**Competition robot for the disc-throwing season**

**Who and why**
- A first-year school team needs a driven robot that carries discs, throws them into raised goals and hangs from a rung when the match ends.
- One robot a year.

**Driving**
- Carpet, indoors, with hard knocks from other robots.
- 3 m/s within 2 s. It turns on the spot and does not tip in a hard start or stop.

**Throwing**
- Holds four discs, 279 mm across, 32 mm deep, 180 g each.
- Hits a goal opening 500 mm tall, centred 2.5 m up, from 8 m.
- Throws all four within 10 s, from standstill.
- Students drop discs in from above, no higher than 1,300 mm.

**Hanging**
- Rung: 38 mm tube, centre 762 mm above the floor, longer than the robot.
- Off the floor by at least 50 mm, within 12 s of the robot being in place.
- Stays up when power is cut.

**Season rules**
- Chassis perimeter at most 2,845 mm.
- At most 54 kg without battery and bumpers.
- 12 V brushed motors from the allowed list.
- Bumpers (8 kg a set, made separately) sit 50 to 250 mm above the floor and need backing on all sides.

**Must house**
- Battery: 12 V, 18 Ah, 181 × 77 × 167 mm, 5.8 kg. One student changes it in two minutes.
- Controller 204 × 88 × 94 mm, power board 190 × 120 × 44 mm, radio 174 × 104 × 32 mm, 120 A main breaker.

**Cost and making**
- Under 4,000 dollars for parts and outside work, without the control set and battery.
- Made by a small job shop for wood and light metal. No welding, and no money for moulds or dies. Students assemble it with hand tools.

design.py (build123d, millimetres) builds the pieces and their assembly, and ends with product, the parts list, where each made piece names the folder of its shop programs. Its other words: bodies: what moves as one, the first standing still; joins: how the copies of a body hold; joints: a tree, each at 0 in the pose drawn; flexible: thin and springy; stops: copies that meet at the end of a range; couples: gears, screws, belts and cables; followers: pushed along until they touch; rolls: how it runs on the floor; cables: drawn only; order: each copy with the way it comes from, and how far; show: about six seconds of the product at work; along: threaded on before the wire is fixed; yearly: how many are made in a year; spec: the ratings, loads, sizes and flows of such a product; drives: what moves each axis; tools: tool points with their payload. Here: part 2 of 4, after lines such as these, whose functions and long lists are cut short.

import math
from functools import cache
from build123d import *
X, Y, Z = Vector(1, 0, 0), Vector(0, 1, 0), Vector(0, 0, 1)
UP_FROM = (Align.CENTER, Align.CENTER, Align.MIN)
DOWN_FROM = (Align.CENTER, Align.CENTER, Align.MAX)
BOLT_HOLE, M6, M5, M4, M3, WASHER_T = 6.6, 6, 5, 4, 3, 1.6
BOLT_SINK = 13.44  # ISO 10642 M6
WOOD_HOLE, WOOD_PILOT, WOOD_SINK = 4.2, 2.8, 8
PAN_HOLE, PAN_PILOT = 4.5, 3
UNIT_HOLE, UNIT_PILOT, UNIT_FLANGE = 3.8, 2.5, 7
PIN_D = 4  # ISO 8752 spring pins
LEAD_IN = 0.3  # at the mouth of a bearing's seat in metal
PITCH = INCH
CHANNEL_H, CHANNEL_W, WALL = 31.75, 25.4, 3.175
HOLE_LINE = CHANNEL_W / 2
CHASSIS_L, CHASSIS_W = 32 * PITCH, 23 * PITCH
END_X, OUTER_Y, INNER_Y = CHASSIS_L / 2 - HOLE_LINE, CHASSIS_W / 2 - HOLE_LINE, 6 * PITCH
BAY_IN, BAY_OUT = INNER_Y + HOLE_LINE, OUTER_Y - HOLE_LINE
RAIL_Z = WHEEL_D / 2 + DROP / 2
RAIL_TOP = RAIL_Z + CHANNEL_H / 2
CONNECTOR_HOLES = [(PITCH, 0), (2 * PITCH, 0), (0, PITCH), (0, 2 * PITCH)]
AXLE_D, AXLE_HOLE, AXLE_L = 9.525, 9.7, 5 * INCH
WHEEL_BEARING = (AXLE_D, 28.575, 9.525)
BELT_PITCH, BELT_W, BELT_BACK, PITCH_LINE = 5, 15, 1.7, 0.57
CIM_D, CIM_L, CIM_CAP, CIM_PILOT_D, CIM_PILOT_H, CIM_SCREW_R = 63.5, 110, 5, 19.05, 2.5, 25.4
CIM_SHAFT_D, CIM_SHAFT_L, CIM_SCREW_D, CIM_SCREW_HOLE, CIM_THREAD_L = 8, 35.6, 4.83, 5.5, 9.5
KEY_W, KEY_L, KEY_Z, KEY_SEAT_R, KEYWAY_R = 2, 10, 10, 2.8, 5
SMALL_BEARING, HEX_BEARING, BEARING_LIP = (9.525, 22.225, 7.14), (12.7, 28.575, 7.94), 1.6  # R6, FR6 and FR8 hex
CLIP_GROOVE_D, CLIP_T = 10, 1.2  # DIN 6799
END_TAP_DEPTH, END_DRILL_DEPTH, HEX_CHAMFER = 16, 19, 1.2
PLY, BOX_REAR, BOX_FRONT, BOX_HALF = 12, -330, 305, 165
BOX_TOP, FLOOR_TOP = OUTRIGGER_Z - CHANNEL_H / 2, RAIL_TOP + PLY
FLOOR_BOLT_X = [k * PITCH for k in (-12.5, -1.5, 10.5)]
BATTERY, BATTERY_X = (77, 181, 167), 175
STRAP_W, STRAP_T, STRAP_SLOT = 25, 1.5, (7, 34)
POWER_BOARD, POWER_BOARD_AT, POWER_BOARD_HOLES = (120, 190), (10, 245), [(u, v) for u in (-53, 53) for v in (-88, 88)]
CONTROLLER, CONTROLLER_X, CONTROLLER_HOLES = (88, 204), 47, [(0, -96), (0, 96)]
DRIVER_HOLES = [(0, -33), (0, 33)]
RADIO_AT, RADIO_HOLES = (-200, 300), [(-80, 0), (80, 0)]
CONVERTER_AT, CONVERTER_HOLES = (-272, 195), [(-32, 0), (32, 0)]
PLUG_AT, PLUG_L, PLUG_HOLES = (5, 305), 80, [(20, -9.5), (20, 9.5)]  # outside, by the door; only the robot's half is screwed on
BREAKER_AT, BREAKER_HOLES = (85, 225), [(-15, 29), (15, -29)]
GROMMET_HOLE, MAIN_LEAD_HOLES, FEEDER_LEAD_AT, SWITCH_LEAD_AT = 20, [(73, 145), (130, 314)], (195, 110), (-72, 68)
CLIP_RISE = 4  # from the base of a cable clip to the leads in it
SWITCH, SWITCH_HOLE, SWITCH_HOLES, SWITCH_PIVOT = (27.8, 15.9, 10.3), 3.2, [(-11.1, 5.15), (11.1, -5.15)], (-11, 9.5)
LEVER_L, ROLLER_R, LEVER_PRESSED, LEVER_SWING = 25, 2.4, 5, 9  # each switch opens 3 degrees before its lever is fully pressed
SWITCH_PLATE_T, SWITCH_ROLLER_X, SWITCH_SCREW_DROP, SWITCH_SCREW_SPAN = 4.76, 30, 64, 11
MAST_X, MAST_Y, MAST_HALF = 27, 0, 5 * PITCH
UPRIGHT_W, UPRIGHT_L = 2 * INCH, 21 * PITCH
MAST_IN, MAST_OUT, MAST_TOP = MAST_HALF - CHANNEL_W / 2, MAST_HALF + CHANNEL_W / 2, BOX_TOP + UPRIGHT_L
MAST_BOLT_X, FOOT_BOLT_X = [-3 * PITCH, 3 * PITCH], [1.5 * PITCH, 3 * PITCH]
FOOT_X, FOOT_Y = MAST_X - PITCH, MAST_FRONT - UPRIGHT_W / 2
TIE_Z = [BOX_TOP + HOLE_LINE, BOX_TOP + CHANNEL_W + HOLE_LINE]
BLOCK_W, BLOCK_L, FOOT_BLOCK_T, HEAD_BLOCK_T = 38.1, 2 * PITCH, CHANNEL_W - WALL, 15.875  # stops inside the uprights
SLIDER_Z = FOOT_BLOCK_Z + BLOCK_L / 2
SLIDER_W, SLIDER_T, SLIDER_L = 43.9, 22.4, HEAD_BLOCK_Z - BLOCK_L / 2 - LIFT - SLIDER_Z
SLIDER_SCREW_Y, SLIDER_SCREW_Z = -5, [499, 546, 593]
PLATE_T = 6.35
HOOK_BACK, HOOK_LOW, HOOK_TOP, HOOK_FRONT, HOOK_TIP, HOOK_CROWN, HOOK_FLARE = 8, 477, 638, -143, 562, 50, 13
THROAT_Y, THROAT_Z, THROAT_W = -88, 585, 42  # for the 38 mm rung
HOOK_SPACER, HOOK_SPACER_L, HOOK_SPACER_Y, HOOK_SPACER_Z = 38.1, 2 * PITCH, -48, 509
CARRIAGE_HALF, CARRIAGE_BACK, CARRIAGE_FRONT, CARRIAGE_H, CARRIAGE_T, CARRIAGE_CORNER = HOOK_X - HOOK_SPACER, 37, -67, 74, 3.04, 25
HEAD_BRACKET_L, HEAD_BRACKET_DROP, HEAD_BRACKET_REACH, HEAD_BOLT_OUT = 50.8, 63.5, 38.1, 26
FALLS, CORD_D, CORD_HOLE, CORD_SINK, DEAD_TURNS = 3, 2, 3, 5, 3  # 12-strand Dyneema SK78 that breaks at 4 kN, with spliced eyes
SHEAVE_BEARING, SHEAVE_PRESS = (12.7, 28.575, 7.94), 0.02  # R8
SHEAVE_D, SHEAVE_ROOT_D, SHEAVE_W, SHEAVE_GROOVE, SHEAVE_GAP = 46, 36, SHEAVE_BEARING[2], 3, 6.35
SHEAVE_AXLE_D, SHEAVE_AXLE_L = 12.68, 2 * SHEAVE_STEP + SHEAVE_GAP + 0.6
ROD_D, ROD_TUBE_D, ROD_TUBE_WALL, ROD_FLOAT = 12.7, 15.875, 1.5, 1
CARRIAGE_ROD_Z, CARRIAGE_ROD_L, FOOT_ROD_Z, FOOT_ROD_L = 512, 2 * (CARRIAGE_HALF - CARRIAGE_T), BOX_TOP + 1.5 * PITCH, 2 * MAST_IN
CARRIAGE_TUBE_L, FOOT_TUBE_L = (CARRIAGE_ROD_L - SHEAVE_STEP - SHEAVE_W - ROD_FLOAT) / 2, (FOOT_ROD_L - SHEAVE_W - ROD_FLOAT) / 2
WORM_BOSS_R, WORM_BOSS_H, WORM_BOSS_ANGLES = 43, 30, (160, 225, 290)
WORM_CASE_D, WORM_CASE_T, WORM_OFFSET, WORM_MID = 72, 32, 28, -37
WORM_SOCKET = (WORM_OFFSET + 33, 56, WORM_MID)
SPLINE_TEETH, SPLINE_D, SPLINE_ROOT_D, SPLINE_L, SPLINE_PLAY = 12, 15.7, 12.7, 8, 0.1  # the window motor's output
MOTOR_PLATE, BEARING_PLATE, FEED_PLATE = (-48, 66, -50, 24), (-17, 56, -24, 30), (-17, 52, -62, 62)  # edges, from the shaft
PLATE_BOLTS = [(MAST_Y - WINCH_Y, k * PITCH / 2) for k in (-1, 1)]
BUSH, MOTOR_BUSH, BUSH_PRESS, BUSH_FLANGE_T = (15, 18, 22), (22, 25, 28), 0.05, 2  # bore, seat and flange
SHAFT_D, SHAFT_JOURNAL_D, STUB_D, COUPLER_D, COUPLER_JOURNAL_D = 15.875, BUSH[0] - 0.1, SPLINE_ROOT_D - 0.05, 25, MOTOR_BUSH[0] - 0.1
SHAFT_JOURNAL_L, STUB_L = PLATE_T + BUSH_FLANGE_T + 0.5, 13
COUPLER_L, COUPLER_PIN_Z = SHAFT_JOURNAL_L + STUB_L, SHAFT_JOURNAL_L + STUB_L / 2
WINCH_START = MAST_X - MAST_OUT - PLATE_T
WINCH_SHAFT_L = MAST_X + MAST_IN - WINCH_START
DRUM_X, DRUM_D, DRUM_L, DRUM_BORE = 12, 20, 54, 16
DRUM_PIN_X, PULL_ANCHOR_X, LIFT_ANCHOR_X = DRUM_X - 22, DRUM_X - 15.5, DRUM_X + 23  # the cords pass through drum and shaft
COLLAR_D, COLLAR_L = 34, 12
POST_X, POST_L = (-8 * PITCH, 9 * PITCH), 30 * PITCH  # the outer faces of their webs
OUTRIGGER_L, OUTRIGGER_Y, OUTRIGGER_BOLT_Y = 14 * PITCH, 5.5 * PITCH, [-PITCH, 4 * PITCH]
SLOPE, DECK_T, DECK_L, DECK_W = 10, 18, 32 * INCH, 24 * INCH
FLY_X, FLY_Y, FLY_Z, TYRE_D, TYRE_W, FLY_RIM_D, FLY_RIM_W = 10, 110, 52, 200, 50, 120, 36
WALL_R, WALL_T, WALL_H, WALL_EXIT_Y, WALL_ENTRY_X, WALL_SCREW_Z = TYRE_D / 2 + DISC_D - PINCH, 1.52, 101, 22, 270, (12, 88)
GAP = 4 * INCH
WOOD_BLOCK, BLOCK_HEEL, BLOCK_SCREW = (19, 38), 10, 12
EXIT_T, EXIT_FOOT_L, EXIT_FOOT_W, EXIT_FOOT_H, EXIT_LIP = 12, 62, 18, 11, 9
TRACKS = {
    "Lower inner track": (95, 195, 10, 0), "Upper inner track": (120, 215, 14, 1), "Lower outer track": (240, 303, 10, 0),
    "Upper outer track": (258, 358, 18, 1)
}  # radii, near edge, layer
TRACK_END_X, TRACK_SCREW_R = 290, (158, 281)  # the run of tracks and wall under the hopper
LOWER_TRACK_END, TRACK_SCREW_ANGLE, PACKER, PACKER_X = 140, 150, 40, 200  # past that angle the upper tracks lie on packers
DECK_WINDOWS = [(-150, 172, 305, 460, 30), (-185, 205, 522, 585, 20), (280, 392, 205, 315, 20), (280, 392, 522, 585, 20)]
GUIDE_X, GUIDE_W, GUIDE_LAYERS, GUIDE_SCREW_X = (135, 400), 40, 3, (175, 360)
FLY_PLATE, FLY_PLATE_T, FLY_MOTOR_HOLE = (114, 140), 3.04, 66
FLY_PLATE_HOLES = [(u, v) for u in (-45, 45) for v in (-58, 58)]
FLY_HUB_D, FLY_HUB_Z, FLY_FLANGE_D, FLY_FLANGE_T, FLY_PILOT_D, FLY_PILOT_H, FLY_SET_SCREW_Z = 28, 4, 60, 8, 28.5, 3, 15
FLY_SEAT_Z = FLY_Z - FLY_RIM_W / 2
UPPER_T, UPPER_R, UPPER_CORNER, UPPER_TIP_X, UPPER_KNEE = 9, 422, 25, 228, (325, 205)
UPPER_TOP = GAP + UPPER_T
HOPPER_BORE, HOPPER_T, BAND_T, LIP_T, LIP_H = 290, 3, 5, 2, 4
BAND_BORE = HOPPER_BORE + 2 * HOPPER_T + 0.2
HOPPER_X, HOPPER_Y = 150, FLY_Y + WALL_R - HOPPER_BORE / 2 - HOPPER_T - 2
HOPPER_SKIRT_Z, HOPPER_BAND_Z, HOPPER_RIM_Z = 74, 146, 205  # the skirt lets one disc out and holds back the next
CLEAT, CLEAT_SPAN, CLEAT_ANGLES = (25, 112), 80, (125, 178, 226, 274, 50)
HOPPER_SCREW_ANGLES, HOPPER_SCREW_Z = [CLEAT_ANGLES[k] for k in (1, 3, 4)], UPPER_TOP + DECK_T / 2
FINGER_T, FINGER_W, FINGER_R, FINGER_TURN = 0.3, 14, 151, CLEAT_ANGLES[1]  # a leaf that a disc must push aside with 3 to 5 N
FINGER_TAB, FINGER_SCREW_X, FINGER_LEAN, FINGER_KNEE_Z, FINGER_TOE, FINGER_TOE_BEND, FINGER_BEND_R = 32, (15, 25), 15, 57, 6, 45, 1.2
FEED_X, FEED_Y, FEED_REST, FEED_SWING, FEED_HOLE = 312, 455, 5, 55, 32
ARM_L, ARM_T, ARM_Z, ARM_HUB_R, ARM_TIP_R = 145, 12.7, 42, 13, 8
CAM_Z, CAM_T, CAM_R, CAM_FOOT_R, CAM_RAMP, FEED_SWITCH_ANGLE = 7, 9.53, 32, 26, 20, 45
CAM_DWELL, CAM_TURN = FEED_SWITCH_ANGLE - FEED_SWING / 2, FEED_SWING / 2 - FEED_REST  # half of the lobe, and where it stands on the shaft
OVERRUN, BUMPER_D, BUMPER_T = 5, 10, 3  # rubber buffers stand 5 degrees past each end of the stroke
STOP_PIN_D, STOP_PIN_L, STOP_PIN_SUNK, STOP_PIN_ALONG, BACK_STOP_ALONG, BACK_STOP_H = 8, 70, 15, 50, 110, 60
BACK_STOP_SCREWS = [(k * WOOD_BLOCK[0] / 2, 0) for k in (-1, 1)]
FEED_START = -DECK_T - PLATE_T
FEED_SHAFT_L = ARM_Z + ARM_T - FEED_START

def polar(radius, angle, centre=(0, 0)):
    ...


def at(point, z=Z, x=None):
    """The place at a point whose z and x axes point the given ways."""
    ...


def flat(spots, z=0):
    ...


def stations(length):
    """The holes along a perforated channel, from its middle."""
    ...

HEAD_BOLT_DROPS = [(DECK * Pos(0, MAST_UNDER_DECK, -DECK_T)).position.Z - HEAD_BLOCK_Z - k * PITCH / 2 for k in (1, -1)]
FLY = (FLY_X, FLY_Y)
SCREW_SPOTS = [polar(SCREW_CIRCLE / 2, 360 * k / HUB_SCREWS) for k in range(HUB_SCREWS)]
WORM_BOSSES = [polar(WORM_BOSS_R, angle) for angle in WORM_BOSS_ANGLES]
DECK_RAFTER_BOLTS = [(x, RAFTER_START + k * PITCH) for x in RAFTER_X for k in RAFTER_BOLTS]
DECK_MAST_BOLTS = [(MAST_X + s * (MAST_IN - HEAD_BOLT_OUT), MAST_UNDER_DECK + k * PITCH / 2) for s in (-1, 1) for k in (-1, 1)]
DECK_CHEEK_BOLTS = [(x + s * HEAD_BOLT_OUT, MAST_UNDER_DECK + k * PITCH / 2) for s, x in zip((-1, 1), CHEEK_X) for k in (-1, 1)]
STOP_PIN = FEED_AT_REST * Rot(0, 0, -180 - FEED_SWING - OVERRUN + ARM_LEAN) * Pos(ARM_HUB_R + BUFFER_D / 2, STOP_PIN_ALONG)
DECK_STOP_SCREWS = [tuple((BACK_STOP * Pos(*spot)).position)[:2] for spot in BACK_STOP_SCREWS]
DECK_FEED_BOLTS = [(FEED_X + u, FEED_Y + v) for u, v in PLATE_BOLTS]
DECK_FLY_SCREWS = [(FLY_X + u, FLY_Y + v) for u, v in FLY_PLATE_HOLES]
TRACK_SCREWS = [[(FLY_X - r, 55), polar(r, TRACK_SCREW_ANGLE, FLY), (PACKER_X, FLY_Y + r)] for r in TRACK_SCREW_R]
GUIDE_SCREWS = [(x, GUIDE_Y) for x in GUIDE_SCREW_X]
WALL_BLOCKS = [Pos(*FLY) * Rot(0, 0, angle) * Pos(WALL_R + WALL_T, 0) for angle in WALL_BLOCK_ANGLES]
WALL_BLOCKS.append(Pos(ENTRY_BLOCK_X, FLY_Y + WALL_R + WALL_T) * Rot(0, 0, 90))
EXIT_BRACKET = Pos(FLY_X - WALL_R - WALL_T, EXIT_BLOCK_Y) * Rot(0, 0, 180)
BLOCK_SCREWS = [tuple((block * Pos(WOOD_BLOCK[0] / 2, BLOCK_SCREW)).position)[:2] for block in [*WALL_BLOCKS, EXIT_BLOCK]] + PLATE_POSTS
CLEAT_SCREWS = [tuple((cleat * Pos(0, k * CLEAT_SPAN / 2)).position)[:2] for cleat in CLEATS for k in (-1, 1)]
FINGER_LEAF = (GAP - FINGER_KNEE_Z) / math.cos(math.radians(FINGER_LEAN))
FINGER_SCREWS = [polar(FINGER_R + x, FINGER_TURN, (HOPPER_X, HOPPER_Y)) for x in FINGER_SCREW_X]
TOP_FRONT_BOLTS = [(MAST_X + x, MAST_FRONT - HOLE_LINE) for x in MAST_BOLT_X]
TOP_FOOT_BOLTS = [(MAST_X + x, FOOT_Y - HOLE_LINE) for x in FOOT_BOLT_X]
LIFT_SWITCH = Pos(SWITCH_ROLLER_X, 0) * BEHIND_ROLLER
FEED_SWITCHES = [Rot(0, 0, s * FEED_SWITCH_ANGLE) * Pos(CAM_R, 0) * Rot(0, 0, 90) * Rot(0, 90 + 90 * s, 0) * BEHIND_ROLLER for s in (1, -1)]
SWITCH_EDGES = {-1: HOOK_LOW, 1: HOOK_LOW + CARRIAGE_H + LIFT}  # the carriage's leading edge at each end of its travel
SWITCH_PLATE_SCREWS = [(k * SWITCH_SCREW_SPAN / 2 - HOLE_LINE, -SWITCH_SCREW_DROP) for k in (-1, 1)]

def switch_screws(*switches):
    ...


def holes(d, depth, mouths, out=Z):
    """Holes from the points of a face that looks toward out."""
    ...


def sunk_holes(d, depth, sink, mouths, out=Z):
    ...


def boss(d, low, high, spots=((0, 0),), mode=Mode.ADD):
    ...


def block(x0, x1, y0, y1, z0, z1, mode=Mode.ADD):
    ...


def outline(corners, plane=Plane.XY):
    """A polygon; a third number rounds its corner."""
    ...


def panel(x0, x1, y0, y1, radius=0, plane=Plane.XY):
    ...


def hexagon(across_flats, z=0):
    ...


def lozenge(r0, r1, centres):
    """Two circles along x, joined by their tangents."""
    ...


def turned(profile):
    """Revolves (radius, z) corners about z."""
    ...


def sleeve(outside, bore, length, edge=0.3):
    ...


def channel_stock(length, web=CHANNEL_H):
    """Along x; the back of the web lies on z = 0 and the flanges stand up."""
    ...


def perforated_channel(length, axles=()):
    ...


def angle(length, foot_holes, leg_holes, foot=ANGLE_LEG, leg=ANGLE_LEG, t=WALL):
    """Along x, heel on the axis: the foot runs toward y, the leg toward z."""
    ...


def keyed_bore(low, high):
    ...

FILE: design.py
# ---------------------------------------------------------------- Mast, winch and hooks


def make_upright():
    middle = BOX_TOP + UPRIGHT_L / 2
    for_switches = [(edge - end * v - middle, UPRIGHT_W / 2, -u) for end, edge in SWITCH_EDGES.items() for u, v in SWITCH_PLATE_SCREWS]
    with BuildPart() as piece:
        channel_stock(UPRIGHT_L, UPRIGHT_W)
        holes(BOLT_HOLE, WALL, [(x, 0, 0) for x in stations(UPRIGHT_L)], -Z)
        holes(BOLT_HOLE, UPRIGHT_W, [(z - middle, UPRIGHT_W / 2, HOLE_LINE) for z in TIE_Z], Y)
        holes(M4, WALL, for_switches, Y)
    return piece.part


def make_mast_foot():
    """It lies web up."""
    with BuildPart() as piece:
        channel_stock(2 * MAST_OUT, UPRIGHT_W)
        holes(BOLT_HOLE, WALL, [(x - FOOT_X, FOOT_Y - y, 0) for x, y in TOP_FRONT_BOLTS + TOP_FOOT_BOLTS], -Z)
    return piece.part


def make_mast_tie():
    return angle(2 * MAST_OUT, [(x, HOLE_LINE) for x in MAST_BOLT_X], [(k * MAST_HALF, HOLE_LINE) for k in (-1, 1)])


def drilled_bar(length, width, thickness):
    with BuildPart() as piece:
        Box(length, width, thickness, align=UP_FROM)
        holes(BOLT_HOLE, thickness, [(k * PITCH / 2, 0, thickness) for k in (-1, 1)])
    return piece.part


def make_foot_block():
    return drilled_bar(BLOCK_L, BLOCK_W, FOOT_BLOCK_T)


def make_head_block():
    return drilled_bar(BLOCK_L, BLOCK_W, HEAD_BLOCK_T)


def make_hook_spacer():
    return drilled_bar(HOOK_SPACER_L, HOOK_SPACER, HOOK_SPACER)


def head_bracket(hand):
    """Its foot lies under the sloping deck, and the holes of its leg stand plumb."""
    plumb = [(hand * drop * math.sin(math.radians(SLOPE)), drop * math.cos(math.radians(SLOPE))) for drop in HEAD_BOLT_DROPS]
    return angle(HEAD_BRACKET_L, [(k * PITCH / 2, HEAD_BOLT_OUT) for k in (-1, 1)], plumb, HEAD_BRACKET_REACH, HEAD_BRACKET_DROP)


def make_rear_head_bracket():
    return head_bracket(1)


def make_front_head_bracket():
    return head_bracket(-1)


def shaft_plate(edges, bush, drilled=(), tapped=(), tap=M6):
    with BuildPart() as piece:
        extrude(panel(*edges, 6), PLATE_T)
        for d, spots in ((bush[1], [(0, 0)]), (BOLT_HOLE, drilled), (tap, tapped)):
            if spots:
                holes(d, PLATE_T, flat(spots), -Z)
    return piece.part


def make_motor_plate():
    return shaft_plate(MOTOR_PLATE, MOTOR_BUSH, tapped=PLATE_BOLTS + WORM_BOSSES)


def make_bearing_plate():
    return shaft_plate(BEARING_PLATE, BUSH, PLATE_BOLTS)


def make_feed_plate():
    return shaft_plate(FEED_PLATE, BUSH, PLATE_BOLTS, switch_screws(*FEED_SWITCHES), M3)


def flanged_bush(sizes):
    bore, seat, flange = sizes[0] / 2, (sizes[1] + BUSH_PRESS) / 2, sizes[2] / 2
    with BuildPart() as piece:
        turned([
            (bore, 0), (seat - 0.4, 0), (seat, 0.4), (seat, PLATE_T), (flange, PLATE_T), (flange, PLATE_T + BUSH_FLANGE_T),
            (bore, PLATE_T + BUSH_FLANGE_T)
        ])
    return piece.part


def make_bush():
    return flanged_bush(BUSH)


def make_motor_bush():
    return flanged_bush(MOTOR_BUSH)


def spline(play=0):
    """The corners of the window motor's twelve-tooth spline, less its play."""
    root, tip, step = (SPLINE_ROOT_D - play) / 2, (SPLINE_D - play) / 2, 360 / SPLINE_TEETH
    tooth = [(root / math.cos(math.radians(step / 6)), -step / 3), (tip, -step / 6), (tip, step / 6)]
    return [polar(r, k * step + turn) for k in range(SPLINE_TEETH) for r, turn in (*tooth, (tooth[0][0], step / 3))]


def make_coupler():
    """It runs in the motor bush. The motor's spline enters one end, and a shaft's stub is pinned in the other."""
    r, j = COUPLER_D / 2, COUPLER_JOURNAL_D / 2
    with BuildPart() as piece:
        turned([(0, 0), (j - 0.5, 0), (j, 0.5), (j, SHAFT_JOURNAL_L), (r, SHAFT_JOURNAL_L), (r, COUPLER_L), (0, COUPLER_L)])
        extrude(outline(spline()), COUPLER_L, dir=Z, mode=Mode.SUBTRACT)
        holes(PIN_D, COUPLER_D, [(r, 0, COUPLER_PIN_Z)], X)
    return piece.part


def worm_driven_shaft(length, body, pins):
    """A pinned stub for the coupler, the corners of the body, and a journal at the far end. Heights count from the motor's feet."""
    stub, j = STUB_D / 2, SHAFT_JOURNAL_D / 2
    near = [(0, SHAFT_JOURNAL_L), (stub - 0.5, SHAFT_JOURNAL_L), (stub, SHAFT_JOURNAL_L + 0.5), (stub, COUPLER_L)]
    turned(near + body + [(j, length - 0.5), (j - 0.5, length), (0, length)])
    for z, turn in [(COUPLER_PIN_Z, 0), *pins]:
        holes(PIN_D, SHAFT_D, [(*polar(SHAFT_D / 2, turn), z)], Vector(polar(1, turn)))


def make_winch_shaft():
    r, shoulder = SHAFT_D / 2, WINCH_SHAFT_L - SHAFT_JOURNAL_L
    with BuildPart() as piece:
        worm_driven_shaft(WINCH_SHAFT_L, [(r, COUPLER_L), (r, shoulder), (SHAFT_JOURNAL_D / 2, shoulder)], [(DRUM_PIN_X - WINCH_START, 0)])
        holes(CORD_HOLE, SHAFT_D, [(r, 0, x - WINCH_START) for x in (PULL_ANCHOR_X, LIFT_ANCHOR_X)], X)
    return piece.part


def make_feed_shaft():
    pins = [(CAM_Z + CAM_T / 2 - FEED_START, CAM_TURN + 90), (FEED_SHAFT_L - ARM_T / 2, 0)]
    with BuildPart() as piece:
        worm_driven_shaft(FEED_SHAFT_L, [(SHAFT_JOURNAL_D / 2, COUPLER_L)], pins)
    return piece.part


DRUM_PIN_Z, *DRUM_ANCHOR_Z = (DRUM_L / 2 + x - DRUM_X for x in (DRUM_PIN_X, PULL_ANCHOR_X, LIFT_ANCHOR_X))


def make_drum():
    """Both mouths of each cord's hole are countersunk, so that no edge cuts it."""
    with BuildPart() as piece:
        add(sleeve(DRUM_D, DRUM_BORE, DRUM_L))
        holes(PIN_D, DRUM_D, [(DRUM_D / 2, 0, DRUM_PIN_Z)], X)
        for out in (X, -X):
            sunk_holes(CORD_HOLE, DRUM_D / 2, CORD_SINK, [out * (DRUM_D / 2) + Z * z for z in DRUM_ANCHOR_Z], out)
    return piece.part


def make_drum_collar():
    with BuildPart() as piece:
        add(sleeve(COLLAR_D, DRUM_BORE, COLLAR_L, 0.5))
        holes(M5, COLLAR_D / 2, [(COLLAR_D / 2, 0, COLLAR_L / 2)], X)
    return piece.part


def make_sheave():
    rim, root, cheek = SHEAVE_D / 2, SHEAVE_ROOT_D / 2, (SHEAVE_W - SHEAVE_GROOVE) / 2
    seat = SHEAVE_BEARING[1] - SHEAVE_PRESS
    with BuildPart() as piece:
        add(sleeve(SHEAVE_D, 0, SHEAVE_W))
        with BuildSketch(Plane.XZ):
            with Locations((rim, cheek + SHEAVE_GROOVE / 2)):
                SlotOverall(2 * (rim - root), SHEAVE_GROOVE)
        revolve(axis=Axis.Z, mode=Mode.SUBTRACT)
        sunk_holes(seat, SHEAVE_W, seat + 2 * LEAD_IN, [(0, 0, SHEAVE_W)])
    return piece.part


def make_sheave_axle():
    return sleeve(SHEAVE_AXLE_D, BOLT_HOLE, SHEAVE_AXLE_L)


def tapped_rod(length):
    with BuildPart() as piece:
        add(sleeve(ROD_D, 0, length, 0.5))
        for z, out in ((0, -Z), (length, Z)):
            holes(M6, END_TAP_DEPTH, [(0, 0, z)], out)
            holes(M6 - 1, END_DRILL_DEPTH, [(0, 0, z)], out)
    return piece.part


def make_carriage_rod():
    return tapped_rod(CARRIAGE_ROD_L)


def make_foot_rod():
    return tapped_rod(FOOT_ROD_L)


def make_carriage_tube():
    return make_ring(ROD_TUBE_D - 2 * ROD_TUBE_WALL, ROD_TUBE_D, CARRIAGE_TUBE_L)


def make_foot_tube():
    return make_ring(ROD_TUBE_D - 2 * ROD_TUBE_WALL, ROD_TUBE_D, FOOT_TUBE_L)


def make_switch_plate():
    """x counts from the upright's web, and y from the carriage's edge at the end of its travel."""
    back, low, reach = 1 - CHANNEL_W, -SWITCH_SCREW_DROP - 6, SWITCH_ROLLER_X + 3
    corners = [(back, low), (0, low), (reach, -26), (reach, -3), (-2, -3), (back, -45)]
    with BuildPart() as piece:
        extrude(outline([(*corner, 3) for corner in corners]), SWITCH_PLATE_T / 2, both=True)
        holes(PAN_HOLE, SWITCH_PLATE_T, flat(SWITCH_PLATE_SCREWS, SWITCH_PLATE_T / 2))
        holes(M3, SWITCH_PLATE_T, flat(switch_screws(LIFT_SWITCH), SWITCH_PLATE_T / 2))
    return piece.part


def make_slider():
    with BuildPart() as piece:
        extrude(panel(0, SLIDER_L, -SLIDER_W / 2, SLIDER_W / 2, 2), -SLIDER_T)
        holes(M6, SLIDER_T, [(z - SLIDER_Z, SLIDER_SCREW_Y - MAST_Y, 0) for z in SLIDER_SCREW_Z])
    return piece.part


HOOK_BOLTS = [(HOOK_SPACER_Y, HOOK_SPACER_Z + k * PITCH / 2) for k in (-1, 1)]


def make_hook():
    shank, point = THROAT_Y + THROAT_W / 2, THROAT_Y - THROAT_W / 2
    with BuildPart() as piece:
        with BuildSketch():
            body = [
                (HOOK_BACK, HOOK_LOW, 3), (HOOK_BACK, HOOK_TOP, 3), (HOOK_FRONT, HOOK_TOP, HOOK_CROWN), (HOOK_FRONT, HOOK_TIP, 8),
                (point - HOOK_FLARE, HOOK_TIP, 5)
            ]
            add(outline((body + [(point, THROAT_Z), (shank, THROAT_Z), (shank, HOOK_LOW, 3)])))
            with Locations((THROAT_Y, THROAT_Z)):
                Circle(THROAT_W / 2, mode=Mode.SUBTRACT)
        extrude(amount=PLATE_T, dir=Z)
        holes(BOLT_HOLE, PLATE_T, flat(HOOK_BOLTS + [(SLIDER_SCREW_Y, z) for z in SLIDER_SCREW_Z], PLATE_T))
    return piece.part


def make_carriage():
    """A U of sheet: the web lies on z = 0, the cheeks stand up, y is the height."""
    half, t, depth = CARRIAGE_HALF, CARRIAGE_T, CARRIAGE_BACK - CARRIAGE_FRONT
    section = [
        (-half, depth), (-half, 0, 2 * t), (half, 0, 2 * t), (half, depth), (half - t, depth), (half - t, t, t), (t - half, t, t),
        (t - half, depth)
    ]
    with BuildPart() as piece:
        extrude(outline(section, Plane.XZ), CARRIAGE_H, dir=Y)
        fillet(piece.edges().filter_by(Axis.X).group_by(Axis.Z)[-1].group_by(Axis.Y)[-1], CARRIAGE_CORNER)
        holes(BOLT_HOLE, 2 * half, [(half, z - HOOK_LOW, CARRIAGE_BACK - y) for y, z in [*HOOK_BOLTS, (MAST_Y, CARRIAGE_ROD_Z)]], X)
    return piece.part


# ---------------------------------------------------------------- Posts and rafters


def make_post():
    return perforated_channel(POST_L)


def make_post_foot():
    return angle(CHANNEL_W, [(0, HOLE_LINE)], [(0, HOLE_LINE)])


def make_outrigger():
    return perforated_channel(OUTRIGGER_L)


def make_post_tie():
    return perforated_channel(POST_X[1] - POST_X[0])


# ---------------------------------------------------------------- Launcher


def make_deck():
    with BuildPart() as piece:
        extrude(panel(FLY_X - DECK_L / 2, FLY_X + DECK_L / 2, 0, DECK_W), -DECK_T)
        for window in DECK_WINDOWS:
            extrude(panel(*window), -DECK_T, mode=Mode.SUBTRACT)
        holes(FLY_MOTOR_HOLE, DECK_T, flat([FLY]))
        holes(FEED_HOLE, DECK_T, [(FEED_X, FEED_Y, 0)])
        holes(STOP_PIN_D + 0.1, STOP_PIN_SUNK, [STOP_PIN.position])
        sunk_holes(BOLT_HOLE, DECK_T, BOLT_SINK, flat(DECK_RAFTER_BOLTS + DECK_MAST_BOLTS + DECK_CHEEK_BOLTS))
        holes(BOLT_HOLE, DECK_T, flat(DECK_FEED_BOLTS))
        holes(PAN_PILOT, 15, flat(DECK_FLY_SCREWS))
        holes(WOOD_PILOT, 15, flat(TRACK_SCREWS[0] + TRACK_SCREWS[1]) + flat(GUIDE_SCREWS))
        sunk_holes(WOOD_HOLE, DECK_T, WOOD_SINK, flat(BLOCK_SCREWS + DECK_STOP_SCREWS, -DECK_T), -Z)
    return piece.part


def track_strip(name):
    """A quarter ring round the flywheel, with a straight run under the hopper and another to the exit."""
    inner, outer, near, _ = TRACKS[name]
    inside = [(FLY_X - inner, near), (FLY_X - inner, FLY_Y + inner, inner), (TRACK_END_X, FLY_Y + inner)]
    outside = [(TRACK_END_X, FLY_Y + outer), (FLY_X - outer, FLY_Y + outer, outer), (FLY_X - outer, near)]
    extrude(outline(inside + outside), DECK_T, dir=-Z)


def lower_track(name, screws):
    with BuildPart() as piece:
        track_strip(name)
        split(bisect_by=Plane((*FLY, 0), z_dir=Vector(polar(1, LOWER_TRACK_END + 90))))
        holes(WOOD_HOLE, DECK_T, flat(screws[:2]))
    return piece.part


def make_lower_inner_track():
    return lower_track("Lower inner track", TRACK_SCREWS[0])


def make_lower_outer_track():
    return lower_track("Lower outer track", TRACK_SCREWS[1])


def make_upper_inner_track():
    with BuildPart() as piece:
        track_strip("Upper inner track")
        sunk_holes(WOOD_HOLE, DECK_T, WOOD_SINK, flat(TRACK_SCREWS[0]))
    return piece.part


def make_upper_outer_track():
    with BuildPart() as piece:
        track_strip("Upper outer track")
        sunk_holes(WOOD_HOLE, DECK_T, WOOD_SINK, flat(TRACK_SCREWS[1]))
        holes(STOP_PIN_D + 0.1, DECK_T, [STOP_PIN.position])
    return piece.part


def make_track_packer():
    with BuildPart() as piece:
        Box(PACKER, PACKER, DECK_T, align=DOWN_FROM)
        holes(WOOD_HOLE, DECK_T, [(0, 0, 0)])
    return piece.part


def make_feed_guide():
    with BuildPart() as piece:
        extrude(panel(*GUIDE_X, -GUIDE_W / 2, GUIDE_W / 2), -DECK_T)
        sunk_holes(WOOD_HOLE, DECK_T, WOOD_SINK, [(x, 0, 0) for x in GUIDE_SCREW_X])
    return piece.part


def make_wall():
    def side(r):
        return [(FLY_X - r, WALL_EXIT_Y), (FLY_X - r, FLY_Y + r, r), (WALL_ENTRY_X, FLY_Y + r)]

    with BuildPart() as piece:
        extrude(outline(side(WALL_R) + side(WALL_R + WALL_T)[::-1]), WALL_H, dir=Z)
        for spot in [*WALL_BLOCKS, EXIT_BRACKET]:
            holes(PAN_HOLE, 2 * WALL_T, [(spot * Pos(0, 0, z)).position for z in WALL_SCREW_Z], spot.x_axis.direction)
    return piece.part


def make_wall_block():
    """Its face on x = 0 backs the wall."""
    with BuildPart() as piece:
        block(0, WOOD_BLOCK[0], -BLOCK_HEEL, WOOD_BLOCK[1] - BLOCK_HEEL, 0, GAP)
        holes(PAN_PILOT, 16, [(0, 0, z) for z in WALL_SCREW_Z], -X)
        for z, out in ((0, -Z), (GAP, Z)):
            holes(WOOD_PILOT, 32, [(WOOD_BLOCK[0] / 2, BLOCK_SCREW, z)], out)
    return piece.part


def make_plate_post():
    with BuildPart() as piece:
        Box(WOOD_BLOCK[1], WOOD_BLOCK[0], GAP, align=UP_FROM)
        for z, out in ((0, -Z), (GAP, Z)):
            holes(WOOD_PILOT, 32, [(0, 0, z)], out)
    return piece.part


def make_back_stop():
    with BuildPart() as piece:
        Box(WOOD_BLOCK[1], WOOD_BLOCK[0], BACK_STOP_H, align=UP_FROM)
        holes(WOOD_PILOT, 32, flat(BACK_STOP_SCREWS), -Z)
    return piece.part


def make_exit_bracket():
    near = WOOD_BLOCK[1] - BLOCK_HEEL
    edge = Plane.XZ.offset(-near)
    with BuildPart() as piece:
        block(0, EXIT_T, -BLOCK_HEEL, near, 0, GAP)
        extrude(outline([(0, 0), (0, EXIT_FOOT_H), (-EXIT_FOOT_L, 3), (-EXIT_FOOT_L, 0)], edge), EXIT_FOOT_W, dir=-Y)
        extrude(outline([(0, GAP), (-EXIT_LIP, GAP), (-EXIT_LIP, GAP - EXIT_LIP, 4), (0, GAP - EXIT_LIP)], edge), EXIT_FOOT_W, dir=-Y)
        holes(PAN_HOLE, EXIT_T, [(0, 0, z) for z in WALL_SCREW_Z], -X)
    return piece.part


def make_flywheel_plate():
    with BuildPart() as piece:
        extrude(panel(-FLY_PLATE[0] / 2, FLY_PLATE[0] / 2, -FLY_PLATE[1] / 2, FLY_PLATE[1] / 2, 3), FLY_PLATE_T)
        holes(CIM_PILOT_D + 0.25, FLY_PLATE_T, [(0, 0, 0)], -Z)
        holes(CIM_SCREW_HOLE, FLY_PLATE_T, [(k * CIM_SCREW_R, 0, 0) for k in (-1, 1)], -Z)
        holes(PAN_HOLE, FLY_PLATE_T, flat(FLY_PLATE_HOLES), -Z)
    return piece.part


def make_flywheel_hub():
    """Heights count from the motor's face."""
    top = FLY_SEAT_Z + FLY_PILOT_H
    with BuildPart() as piece:
        boss(FLY_HUB_D, FLY_HUB_Z, FLY_SEAT_Z)
        boss(FLY_FLANGE_D, FLY_SEAT_Z - FLY_FLANGE_T, FLY_SEAT_Z)
        turned([(0, FLY_SEAT_Z), (FLY_PILOT_D / 2, FLY_SEAT_Z), (FLY_PILOT_D / 2, top - 0.5), (FLY_PILOT_D / 2 - 0.5, top), (0, top)])
        keyed_bore(FLY_HUB_Z, top)
        holes(M5, FLY_FLANGE_T, flat(SCREW_SPOTS, FLY_SEAT_Z))
        holes(M5, FLY_HUB_D / 2, [(0, -FLY_HUB_D / 2, FLY_SET_SCREW_Z)], -Y)
    return piece.part


def make_upper_plate():
    left, back = FLY_X - UPPER_R, FLY_Y + UPPER_R
    with BuildPart() as piece:
        extrude(outline([(left, 0, UPPER_CORNER), (UPPER_TIP_X, 0), UPPER_KNEE, (UPPER_KNEE[0], back), (left, back, UPPER_R)]), -UPPER_T)
        holes(HOPPER_BORE + 2 * HOPPER_T + 1, UPPER_T, [(HOPPER_X, HOPPER_Y, 0)])
        sunk_holes(WOOD_HOLE, UPPER_T, WOOD_SINK, flat(BLOCK_SCREWS))
        sunk_holes(WOOD_HOLE, UPPER_T, WOOD_SINK, flat(CLEAT_SCREWS, -UPPER_T), -Z)
        holes(PAN_PILOT, UPPER_T, flat(FINGER_SCREWS))
    return piece.part


def make_disc_finger():
    """Its tab lies under z = 0, and its leaf hangs into the disc's way with the toe turned aside."""
    root = (0, -FINGER_T / 2)
    knee = polar(FINGER_LEAF, FINGER_LEAN - 90, root)
    toe = polar(FINGER_TOE, FINGER_LEAN + FINGER_TOE_BEND - 90, knee)
    with BuildPart() as piece:
        with BuildSketch(Plane.XZ):
            with BuildLine():
                FilletPolyline((FINGER_TAB, root[1]), root, knee, toe, radius=FINGER_BEND_R + FINGER_T / 2)
            trace(line_width=FINGER_T)
        extrude(amount=FINGER_W / 2, both=True)
        holes(PAN_HOLE, FINGER_T, [(x, 0, 0) for x in FINGER_SCREW_X])
    return piece.part


def make_cleat():
    with BuildPart() as piece:
        Box(*CLEAT, DECK_T, align=UP_FROM)
        holes(WOOD_PILOT, 14, [(0, k * CLEAT_SPAN / 2, 0) for k in (-1, 1)], -Z)
        holes(UNIT_PILOT, 20, [(-CLEAT[0] / 2, 0, DECK_T / 2)], -X)
    return piece.part


def hoop(bore, t, low, high, screw_hole=0):
    with BuildPart() as piece:
        boss(bore + 2 * t, low, high)
        boss(bore, low, high, mode=Mode.SUBTRACT)
        for turn in HOPPER_SCREW_ANGLES if screw_hole else ():
            holes(screw_hole, 2 * t, [(*polar(bore / 2 + t, turn), HOPPER_SCREW_Z)], Vector(polar(1, turn)))
    return piece.part


def make_hopper():
    """The screws' heads lie in its wall and bear on the band, so that no disc catches on them."""
    return hoop(HOPPER_BORE, HOPPER_T, HOPPER_SKIRT_Z, HOPPER_RIM_Z, 7.5)

def make_hopper_band():
    return hoop(BAND_BORE, BAND_T, UPPER_TOP, HOPPER_BAND_Z, UNIT_HOLE)


def make_hopper_lip():
    return hoop(BAND_BORE, LIP_T, HOPPER_RIM_Z - LIP_H, HOPPER_RIM_Z)


def make_feed_arm():
    with BuildPart() as piece:
        extrude(lozenge(ARM_HUB_R, ARM_TIP_R, ARM_L), ARM_T, dir=Z)
        holes(BUSH[0], ARM_T, [(0, 0, ARM_T)])
        holes(PIN_D, 2 * ARM_HUB_R, [(0, ARM_HUB_R, ARM_T / 2)], Y)
    return piece.part


def make_feed_cam():
    """A lobe along x, with a ramp on each side, presses one switch at each end of the arm's stroke."""
    foot = CAM_DWELL + CAM_RAMP
    hub = foot + math.degrees(math.acos(ARM_HUB_R / CAM_FOOT_R))
    with BuildPart() as piece:
        with BuildSketch():
            with BuildLine():
                ThreePointArc(polar(CAM_R, -CAM_DWELL), (CAM_R, 0), polar(CAM_R, CAM_DWELL))
                ThreePointArc(polar(ARM_HUB_R, hub), (-ARM_HUB_R, 0), polar(ARM_HUB_R, -hub))
                for s in (-1, 1):
                    Polyline(polar(CAM_R, s * CAM_DWELL), polar(CAM_FOOT_R, s * foot), polar(ARM_HUB_R, s * hub))
            make_face()
        extrude(amount=CAM_T, dir=Z)
        holes(BUSH[0], CAM_T, [(0, 0, CAM_T)])
        holes(PIN_D, 2 * ARM_HUB_R + 2, [(0, ARM_HUB_R + 1, CAM_T / 2)], Y)
    return piece.part


# ---------------------------------------------------------------- Bought parts


def shank(d, length, top=0):
    return [(d / 2, top), (d / 2, 0.6 - length), (d / 2 - 0.6, -length), (0, -length)]


def point(d, length, top, taper):
    return [(d / 2, top), (d / 2, taper * d - length), (0.1 * d, -length), (0, -length)]


def cross_recess(d, top):
    for u, v in ((0.5 * d, 0.1 * d), (0.1 * d, 0.5 * d)):
        block(-u, u, -v, v, top - 0.35 * d, top, Mode.SUBTRACT)


def make_button_screw(length):
    with BuildPart() as piece:
        turned([(0, 3.3), (2.4, 3.3), (4.75, 1.3), (5.25, 0.5), (5.25, 0), *shank(M6, length)])
        extrude(hexagon(4, 3.3), -2.1, mode=Mode.SUBTRACT)
    return piece.part


def make_cap_screw(d, length, head, key):
    with BuildPart() as piece:
        turned([(0, d), (head / 2 - 0.4, d), (head / 2, d - 0.4), (head / 2, 0), *shank(d, length)])
        extrude(hexagon(key, d), -0.55 * d, mode=Mode.SUBTRACT)
    return piece.part


def make_sunk_screw(length):
    with BuildPart() as piece:
        turned([(0, 0), (BOLT_SINK / 2, 0), *shank(M6, length, (M6 - BOLT_SINK) / 2)])
        extrude(hexagon(4), -2.6, mode=Mode.SUBTRACT)
    return piece.part


def make_wood_screw(length, d=4):
    with BuildPart() as piece:
        turned([(0, 0), (d, 0), *point(d, length, -d / 2, 1.2)])
        cross_recess(d, 0)
    return piece.part


def make_pan_screw(d, length):
    with BuildPart() as piece:
        turned([(0, 0.83 * d), (0.63 * d, 0.83 * d), (0.95 * d, 0.48 * d), (0.95 * d, 0), *point(d, length, 0, 0.8)])
        cross_recess(d, 0.83 * d)
    return piece.part


def make_set_screw(length):
    with BuildPart() as piece:
        turned([(0, 0), *shank(M5, length)])
        extrude(hexagon(2.5), -2.3, mode=Mode.SUBTRACT)
    return piece.part


def make_locknut(d=M6, across_flats=10, hex_h=5.2, height=7):
    with BuildPart() as piece:
        extrude(hexagon(across_flats), hex_h)
        boss(0.9 * across_flats, hex_h, height)
        boss(d, 0, height, mode=Mode.SUBTRACT)
    return piece.part


def make_axle_bolt():
    with BuildPart() as piece:
        extrude(hexagon(14.3), 6)
        turned([(0, 0), *shank(AXLE_D, AXLE_L)])
    return piece.part


def make_ring(bore, outside, height):
    with BuildPart() as piece:
        boss(outside, 0, height)
        boss(bore, 0, height, mode=Mode.SUBTRACT)
    return piece.part


def make_pin(length):
    r = PIN_D / 2 + 0.03
    with BuildPart() as piece:
        turned([(r - 0.8, 0), (r - 0.3, 0), (r, 0.7), (r, length - 0.7), (r - 0.3, length), (r - 0.8, length)])
        block(0, PIN_D, -0.2, 0.2, 0, length, Mode.SUBTRACT)
    return piece.part


def make_stop_pin():
    return sleeve(STOP_PIN_D, 0, STOP_PIN_L, 0.8)


def make_e_clip():
    with BuildPart() as piece:
        add(make_ring(CLIP_GROOVE_D, 20, CLIP_T))
        block(0, 10, -4.2, 4.2, 0, CLIP_T, Mode.SUBTRACT)
    return piece.part


def race_d(bearing):
    return bearing[0] + 0.36 * (bearing[1] - bearing[0])


def make_inner_ring(bearing, hexagonal=False):
    with BuildPart() as piece:
        boss(race_d(bearing), 0, bearing[2])
        if hexagonal:
            extrude(hexagon(bearing[0] + 0.03), bearing[2], mode=Mode.SUBTRACT)
        else:
            boss(bearing[0], 0, bearing[2], mode=Mode.SUBTRACT)
    return piece.part


def make_outer_ring(bearing, flanged=False):
    with BuildPart() as piece:
        boss(bearing[1], 0, bearing[2])
        if flanged:
            boss(bearing[1] + 2.5, bearing[2] - BEARING_LIP, bearing[2])
        boss(race_d(bearing) + 0.1, 0, bearing[2], mode=Mode.SUBTRACT)
    return piece.part


def make_belt(r0, r1, centres):
    with BuildPart() as piece:
        extrude(lozenge(r0 + BELT_BACK, r1 + BELT_BACK, centres), BELT_W / 2, both=True)
        extrude(lozenge(r0, r1, centres), BELT_W / 2, both=True, mode=Mode.SUBTRACT)
    return piece.part


def make_cim_case():
    with BuildPart() as piece:
        boss(CIM_D, CIM_CAP - CIM_L, 0)
        boss(CIM_PILOT_D, 0, CIM_PILOT_H)
        holes(CIM_SHAFT_D + 0.06, 25, [(0, 0, CIM_PILOT_H)])
        holes(CIM_SCREW_D, CIM_THREAD_L, [(k * CIM_SCREW_R, 0, 0) for k in (-1, 1)])
    return piece.part


def make_cim_cap():
    with BuildPart() as piece:
        turned([(0, CIM_CAP - CIM_L), (CIM_D / 2, CIM_CAP - CIM_L), (CIM_D / 2, -CIM_L, 2), (9, -CIM_L), (8, -CIM_L - 2), (0, -CIM_L - 2)])
    return piece.part


def make_cim_shaft():
    with BuildPart() as piece:
        boss(CIM_SHAFT_D, -22, CIM_SHAFT_L)
        boss(CIM_SHAFT_D + 3, CIM_PILOT_H + 0.1, CIM_PILOT_H + 0.4)
        block(KEY_SEAT_R, CIM_SHAFT_D, -KEY_W / 2, KEY_W / 2, KEY_Z, KEY_Z + KEY_L, Mode.SUBTRACT)
    return piece.part


def make_key():
    with BuildPart() as piece:
        block(KEY_SEAT_R, KEY_SEAT_R + KEY_W, -KEY_W / 2, KEY_W / 2, KEY_Z, KEY_Z + KEY_L)
    return piece.part


def make_worm_case():
    """The window motor's gear case, with its ribbed cover and its socket; its three feet end on z = 0."""
    r, near, far = WORM_CASE_D / 2, WORM_MID + WORM_CASE_T / 2, WORM_MID - WORM_CASE_T / 2
    u, v, w = WORM_SOCKET
    with BuildPart() as piece:
        turned([(0, -4), (12, -4), (15, near), (r, near, 3), (r, far, 4), (14, far), (12, far - 4), (0, far - 4)])
        with PolarLocations(0, 6):
            with Locations((11, 0, far)):
                Box(r - 16, 2, 2, align=(Align.MIN, Align.CENTER, Align.MAX))
        for turn in WORM_BOSS_ANGLES:
            extrude(Pos(0, 0, -WORM_BOSS_H) * Rot(0, 0, turn) * lozenge(14, 7.5, WORM_BOSS_R), 7, dir=Z)
        boss(13, -WORM_BOSS_H, 0, WORM_BOSSES)
        with Locations(at((WORM_OFFSET, -22, WORM_MID), Y)):
            Cylinder(11, 42, align=UP_FROM)
        extrude(panel(WORM_OFFSET - 26, WORM_OFFSET + 26, WORM_MID - 17, WORM_MID + 17, 10, Plane.XZ.offset(-18)), 18, dir=Y)
        block(WORM_OFFSET, u, 22, 34, w - 6, w + 6)
        extrude(panel(u - 6, u + 6, w - 9, w + 9, 2, Plane.XZ.offset(-22)), v - 22, dir=Y)
        holes(BOLT_HOLE, WORM_BOSS_H, flat(WORM_BOSSES))
        holes(SPLINE_D + 0.3, 20, [(0, 0, -4)])
    return piece.part


def make_worm_can():
    with BuildPart() as piece:
        extrude(panel(WORM_OFFSET - 25, WORM_OFFSET + 25, WORM_MID - 17, WORM_MID + 17, 10, Plane.XZ.offset(-36)), 3, dir=Y)
        extrude(panel(WORM_OFFSET - 21, WORM_OFFSET + 21, WORM_MID - 16, WORM_MID + 16, 11, Plane.XZ.offset(-39)), 44, dir=Y)
        fillet(piece.edges().group_by(Axis.Y)[-1], 4)
        with Locations(at((WORM_OFFSET, 83, WORM_MID), Y)):
            Cylinder(7, 5, align=UP_FROM)
    return piece.part


def make_worm_output():
    with BuildPart() as piece:
        boss(SPLINE_D + 0.24, -23.8, -1)
        boss(SPLINE_D + 4, -3.9, -1)
        extrude(outline(spline(SPLINE_PLAY), Plane.XY.offset(-1)), SPLINE_L + 1, dir=Z)
    return piece.part


def make_switch_case():
    length, height, t = SWITCH
    with BuildPart() as piece:
        extrude(panel(-length / 2, length / 2, -height / 2, height / 2, 2), t / 2, both=True)
        for z in (-t / 2, t / 2 - 2.8):
            block(SWITCH_PIVOT[0] - 2, SWITCH_PIVOT[0] + 2, height / 2 - 1, SWITCH_PIVOT[1] + 1.5, z, z + 2.8)
        boss(1.5, -t / 2, t / 2, [SWITCH_PIVOT])
        holes(SWITCH_HOLE, t, flat(SWITCH_HOLES, t / 2))
    return piece.part


def make_switch_lever():
    with BuildPart() as piece:
        block(0, LEVER_L, -0.3, 0.3, -2.2, 2.2)
        boss(2.8, -2.2, 2.2)
        boss(2 * ROLLER_R, -ROLLER_R, ROLLER_R, [(LEVER_L, 0)])
        boss(1.56, -2.2, 2.2, mode=Mode.SUBTRACT)
    return piece.part


def make_bumper():
    with BuildPart() as piece:
        boss(BUMPER_D, -BUMPER_T, 0)
    return piece.part


def make_tyre():
    crown = TYRE_W / 2
    centre, rows, blocks, rise = TYRE_D / 2 - crown, range(-3, 4), 36, 1.5
    with BuildPart() as piece:
        Torus(centre, crown - rise)
        boss(FLY_RIM_D, -crown, crown, mode=Mode.SUBTRACT)
        knobs = []
        for row in rows:
            section = outline(
                [polar(r, 22 * row + turn, (centre, 0)) for r, turn in ((crown - 3, -8), (crown, -7), (crown, 7), (crown - 3, 8))], Plane.XZ
            )
            knob = Solid.revolve(section.face(), 270 / blocks, Axis.Z)
            knobs += [Rot(0, 0, 360 * (k + row % 2 / 2) / blocks + 1) * knob for k in range(blocks)]
        add(knobs)
    return piece.part


def make_flywheel_rim():
    half, r = FLY_RIM_W / 2, FLY_RIM_D / 2
    side = [(0, half), (30, half), (33, 4), (r - 7, 4), (r - 4, half), (r, half)]
    with BuildPart() as piece:
        turned(side + [(u, -v) for u, v in side[::-1]])
        holes(WHEEL_BEARING[1], FLY_RIM_W, [(0, 0, half)])
        holes(M5 + 0.3, FLY_RIM_W, flat(SCREW_SPOTS, half))
    return piece.part


def unit_base(width, height, screws, radius=4):
    """The flange by which an electrical unit is screwed to the plywood."""
    extrude(panel(-width / 2, width / 2, -height / 2, height / 2, radius), UNIT_FLANGE)
    holes(UNIT_HOLE, UNIT_FLANGE, flat(screws), -Z)


BATTERY_POSTS = [(22, k * 72, BATTERY[2]) for k in (-1, 1)]


def make_battery():
    w, l, h = BATTERY
    with BuildPart() as piece:
        extrude(panel(-w / 2, w / 2, -l / 2, l / 2, 3), h)
        for u, v, _ in BATTERY_POSTS:
            block(u - 14, w, v - 19, v + 19, h - 14, h, Mode.SUBTRACT)
            block(u - 6, u + 6, v - 2, v + 2, h - 14, h)
    return piece.part


def make_battery_strap():
    """It runs round the battery's length and under the floor, with its buckle toward the door."""
    half, top = BATTERY[1] / 2, BATTERY[2]
    with BuildPart() as piece:
        extrude(panel(-half - STRAP_T, half + STRAP_T, -PLY - STRAP_T, top + STRAP_T, STRAP_T, Plane.YZ), STRAP_W / 2, both=True)
        extrude(panel(-half - 12, -half, 90, 130, 3, Plane.YZ), STRAP_W / 2 + 3, both=True)
        extrude(panel(-half, half, -PLY, top, 0, Plane.YZ), STRAP_W / 2, both=True, mode=Mode.SUBTRACT)
    return piece.part


BRANCH_Y, POWER_STUDS, POWER_TOP = range(-66, 45, 22), [(k * 16, 76) for k in (-1, 1)], 34
BOOSTED_OUTLETS = {"24 V": (-14, -84), "12 V": (14, -84)}


def make_power_board():
    with BuildPart() as piece:
        unit_base(*POWER_BOARD, POWER_BOARD_HOLES)
        extrude(panel(-46, 46, -92, 92, 4), 20)
        for s in (-1, 1):
            for v in BRANCH_Y:
                block(s * 48 - 10, s * 48 + 10, v - 10, v + 10, UNIT_FLANGE, POWER_TOP)
                block(s * 20 - 15, s * 20 + 15, v - 5, v + 5, 20, 44)
        for u, v in BOOSTED_OUTLETS.values():
            block(u - 7, u + 7, v - 4, v + 4, 20, POWER_TOP)
        boss(M6, 20, POWER_TOP, POWER_STUDS)
    return piece.part


def make_robot_controller():
    with BuildPart() as piece:
        unit_base(*CONTROLLER, CONTROLLER_HOLES)
        block(-44, 44, -90, 90, UNIT_FLANGE, 30)
        block(-44, 44, -90, -10, 30, 60)
        for v in (-6, 18, 42):
            block(-43, 43, v, v + 23, 30, 88)
        block(-34, 34, 24, 35, 88, 94)
    return piece.part


DRIVER_TERMINAL = (28, 9)
DRIVER_SOCKETS = {"pwm": (27, -21), "forward limit": (27, 21), "reverse limit": (-27, 21)}


def make_speed_controller():
    with BuildPart() as piece:
        unit_base(20, 78, DRIVER_HOLES)
        extrude(panel(-34.5, 34.5, -27, 27, 3), 18)
        block(-20, 20, -20, 20, 18, 48)
        boss(37, 44, 48, mode=Mode.SUBTRACT)
        boss(18, 44, 47)
        boss(8, 18, 22, [(u * DRIVER_TERMINAL[0], v * DRIVER_TERMINAL[1]) for u in (-1, 1) for v in (-1, 1)])
        for u, v in DRIVER_SOCKETS.values():
            block(u - 4, u + 4, v - 2.5, v + 2.5, 18, 22)
    return piece.part


def make_radio():
    with BuildPart() as piece:
        unit_base(174, 24, RADIO_HOLES)
        extrude(panel(-73, 73, -52, 52, 10), 32)
    return piece.part


def make_converter():
    with BuildPart() as piece:
        unit_base(76, 16, CONVERTER_HOLES)
        extrude(panel(-25, 25, -21, 21, 3), 24)
    return piece.part


def make_battery_plug():
    with BuildPart() as piece:
        extrude(panel(-PLUG_L / 2, PLUG_L / 2, -18, 18, 2), 16)
        holes(UNIT_HOLE, 16, flat(PLUG_HOLES), -Z)
        holes(8, 16 - UNIT_FLANGE, flat(PLUG_HOLES, 16))
    return piece.part


BREAKER_STUDS = [(-12, -22), (12, 22)]


def make_main_breaker():
    with BuildPart() as piece:
        unit_base(46, 73, BREAKER_HOLES)
        block(-23, 23, -13, 13, UNIT_FLANGE, 34)
        boss(14, UNIT_FLANGE, 16, BREAKER_STUDS)
        boss(M6, 16, 30, BREAKER_STUDS)
        boss(9, 34, 40, [(10, 0)])
    return piece.part


def make_grommet():
    r = GROMMET_HOLE / 2 + 0.04
    with BuildPart() as piece:
        turned([(r - 1.5, -PLY), (r - 0.5, -PLY), (r, 1 - PLY), (r, 0), (r + 2.5, 0), (r + 2.5, 2, 1), (r - 1.5, 2, 1)])
    return piece.part


def make_cable_clip():
    """Its base sticks on z = 0, and the leads pass along x."""
    with BuildPart() as piece:
        extrude(panel(-8, 8, -8, 8, 2), 1.5)
        extrude(panel(-7, 7, 0, CLIP_RISE + 3.5, 0, Plane.YZ), 3, both=True)
        extrude(panel(-5.5, 5.5, CLIP_RISE - 2, CLIP_RISE + 2, 1.5, Plane.YZ), 3, both=True, mode=Mode.SUBTRACT)
    return piece.part


def make_lamp():
    with BuildPart() as piece:
        turned([(0, 38), (14, 38, 9), (14, 8), (15, 8), (15, 0), (11, 0), (11, -PLY - 18), (0, -PLY - 18)])
    return piece.part


# ---------------------------------------------------------------- Where each copy stands

PLACES, WHERE = {}, {}


def place(piece, *spots):
    """Enters copies of a piece, and gives their names."""
    known = PLACES.setdefault(piece, [])
    names = [f"{piece}-{len(known) + k + 1}" for k in range(len(spots))]
    known += spots
    WHERE.update(zip(names, spots))
    return names


def copies(piece, shape):
    return [spot * shape for spot in PLACES[piece]]


def axis_of(copy):
    return WHERE[copy].z_axis.direction


def point_on(copy, *local):
    return (WHERE[copy] * Pos(*local)).position


def triple(vector):
    return [round(v, 4) for v in vector]


def put(names, way, travel):
    return [{"put": names, "from": triple(way), "travel": travel}]


def along(names, travel, sign=1):
    """Steps that bring each copy in along its own axis."""
    ways = {}
    for name in names:
        ways.setdefault(tuple(triple(axis_of(name) * sign)), []).append(name)
    return [step for way, same in ways.items() for step in put(same, way, travel)]


def group(name, steps, way, travel):
    return [{"group": name, "steps": steps}, *put(["@" + name], way, travel)]


def first(*names):
    return [{"put": list(names)}]


def screwed(piece, heads, spare=2):
    """Places screws, and gives the steps that drive them."""
    return along(place(piece, *heads), float(piece.rpartition("x")[2]) + spare)


def bolted(piece, heads, grip, washer=False, nut_from=None, reach=18, spare=2):
    """Places bolts with their locknuts. Inside a channel the nut goes in first, from the open side."""
    under = [head * Pos(0, 0, -grip) * Rot(180, 0, 0) for head in heads]
    washers = along(place("Large washer", *under), 18) if washer else []
    nuts = place("Locknut", *[spot * Pos(0, 0, WASHER_T * washer) for spot in under])
    if nut_from:
        return put(nuts, nut_from, 22) + screwed(piece, heads, spare)
    return screwed(piece, heads, spare) + washers + along(nuts, reach)


def bearing(kind, spot):
    return place(f"{kind} inner ring", spot) + place(f"{kind} outer ring", spot)


def mesh_angle(driver, turn, driven, toward):
    """How a gear stands when it meshes with one that stands at turn and sees it in the direction toward."""
    return toward + 180 + (180 + (toward - turn) * driver[0]) / driven[0]


order, joins, bodies, joints, couples, followers, drives, wheels = [], [], {"frame": []}, [], [], [], [], []


def hinge(name, names, spot, axis=None, **more):
    bodies[name] = names
    joints.append({
        "name": name, "type": "hinge", "on": "frame", "moves": name, "at": triple(spot.position),
        "axis": triple(axis or spot.z_axis.direction), **more
    })


def cim(face, turn=0):
    return place("CIM case", face) + place("CIM end cap", face) + place("CIM shaft", face * Rot(0, 0, turn))


def window_motor(face, turn=0):
    return place("Window motor case", face) + place("Window motor can", face) + place("Window motor output", face * Rot(0, 0, turn))


# Chassis: the long rails turn their webs to the wheels
def rail(x, y, open_to):
    return at((x, y, RAIL_Z), open_to, Z.cross(open_to))


end_rails = place("End rail", *[rail(e * CHASSIS_L / 2, 0, X * -e) for e in (-1, 1)])
inner_rails = place("Side rail", *[rail(0, s * BAY_IN, Y * -s) for s in (-1, 1)])


def connector(end, side, y):
    """Places a corner connector, and gives its name and the heads of its screws in the long rail and in the end rail."""
    spot = at((end * END_X, side * y, RAIL_TOP - WALL), Z, X * -end if end == side else Y * -side)
    heads = [spot * Pos(u, v, WALL) for u, v in CONNECTOR_HOLES][:: end * side]
    return place("Corner connector", spot)[0], heads[:2], heads[2:]


rear_pair, front_pair = ([connector(e, s, INNER_Y) for s in (-1, 1)] for e in (-1, 1))
order += first(end_rails[0]) + put([name for name, *_ in rear_pair], X, 30) + put(inner_rails, X, 60)
order += put([name for name, *_ in front_pair], X, 60) + put(end_rails[1:], X, 30)
order += screwed("Locking screw M6x16", [head for _, in_long, in_end in rear_pair + front_pair for head in in_long + in_end])
FLOOR = Pos(0, 0, FLOOR_TOP)
order += put(place("Box floor", FLOOR), Z, 10)
for s in (-1, 1):
    order += bolted("Sunk bolt M6x25", [FLOOR * Pos(x, s * INNER_Y) for x in FLOOR_BOLT_X], PLY + WALL, nut_from=Y * -s)

# Gearboxes, wheels and belts
drive_motors = {}
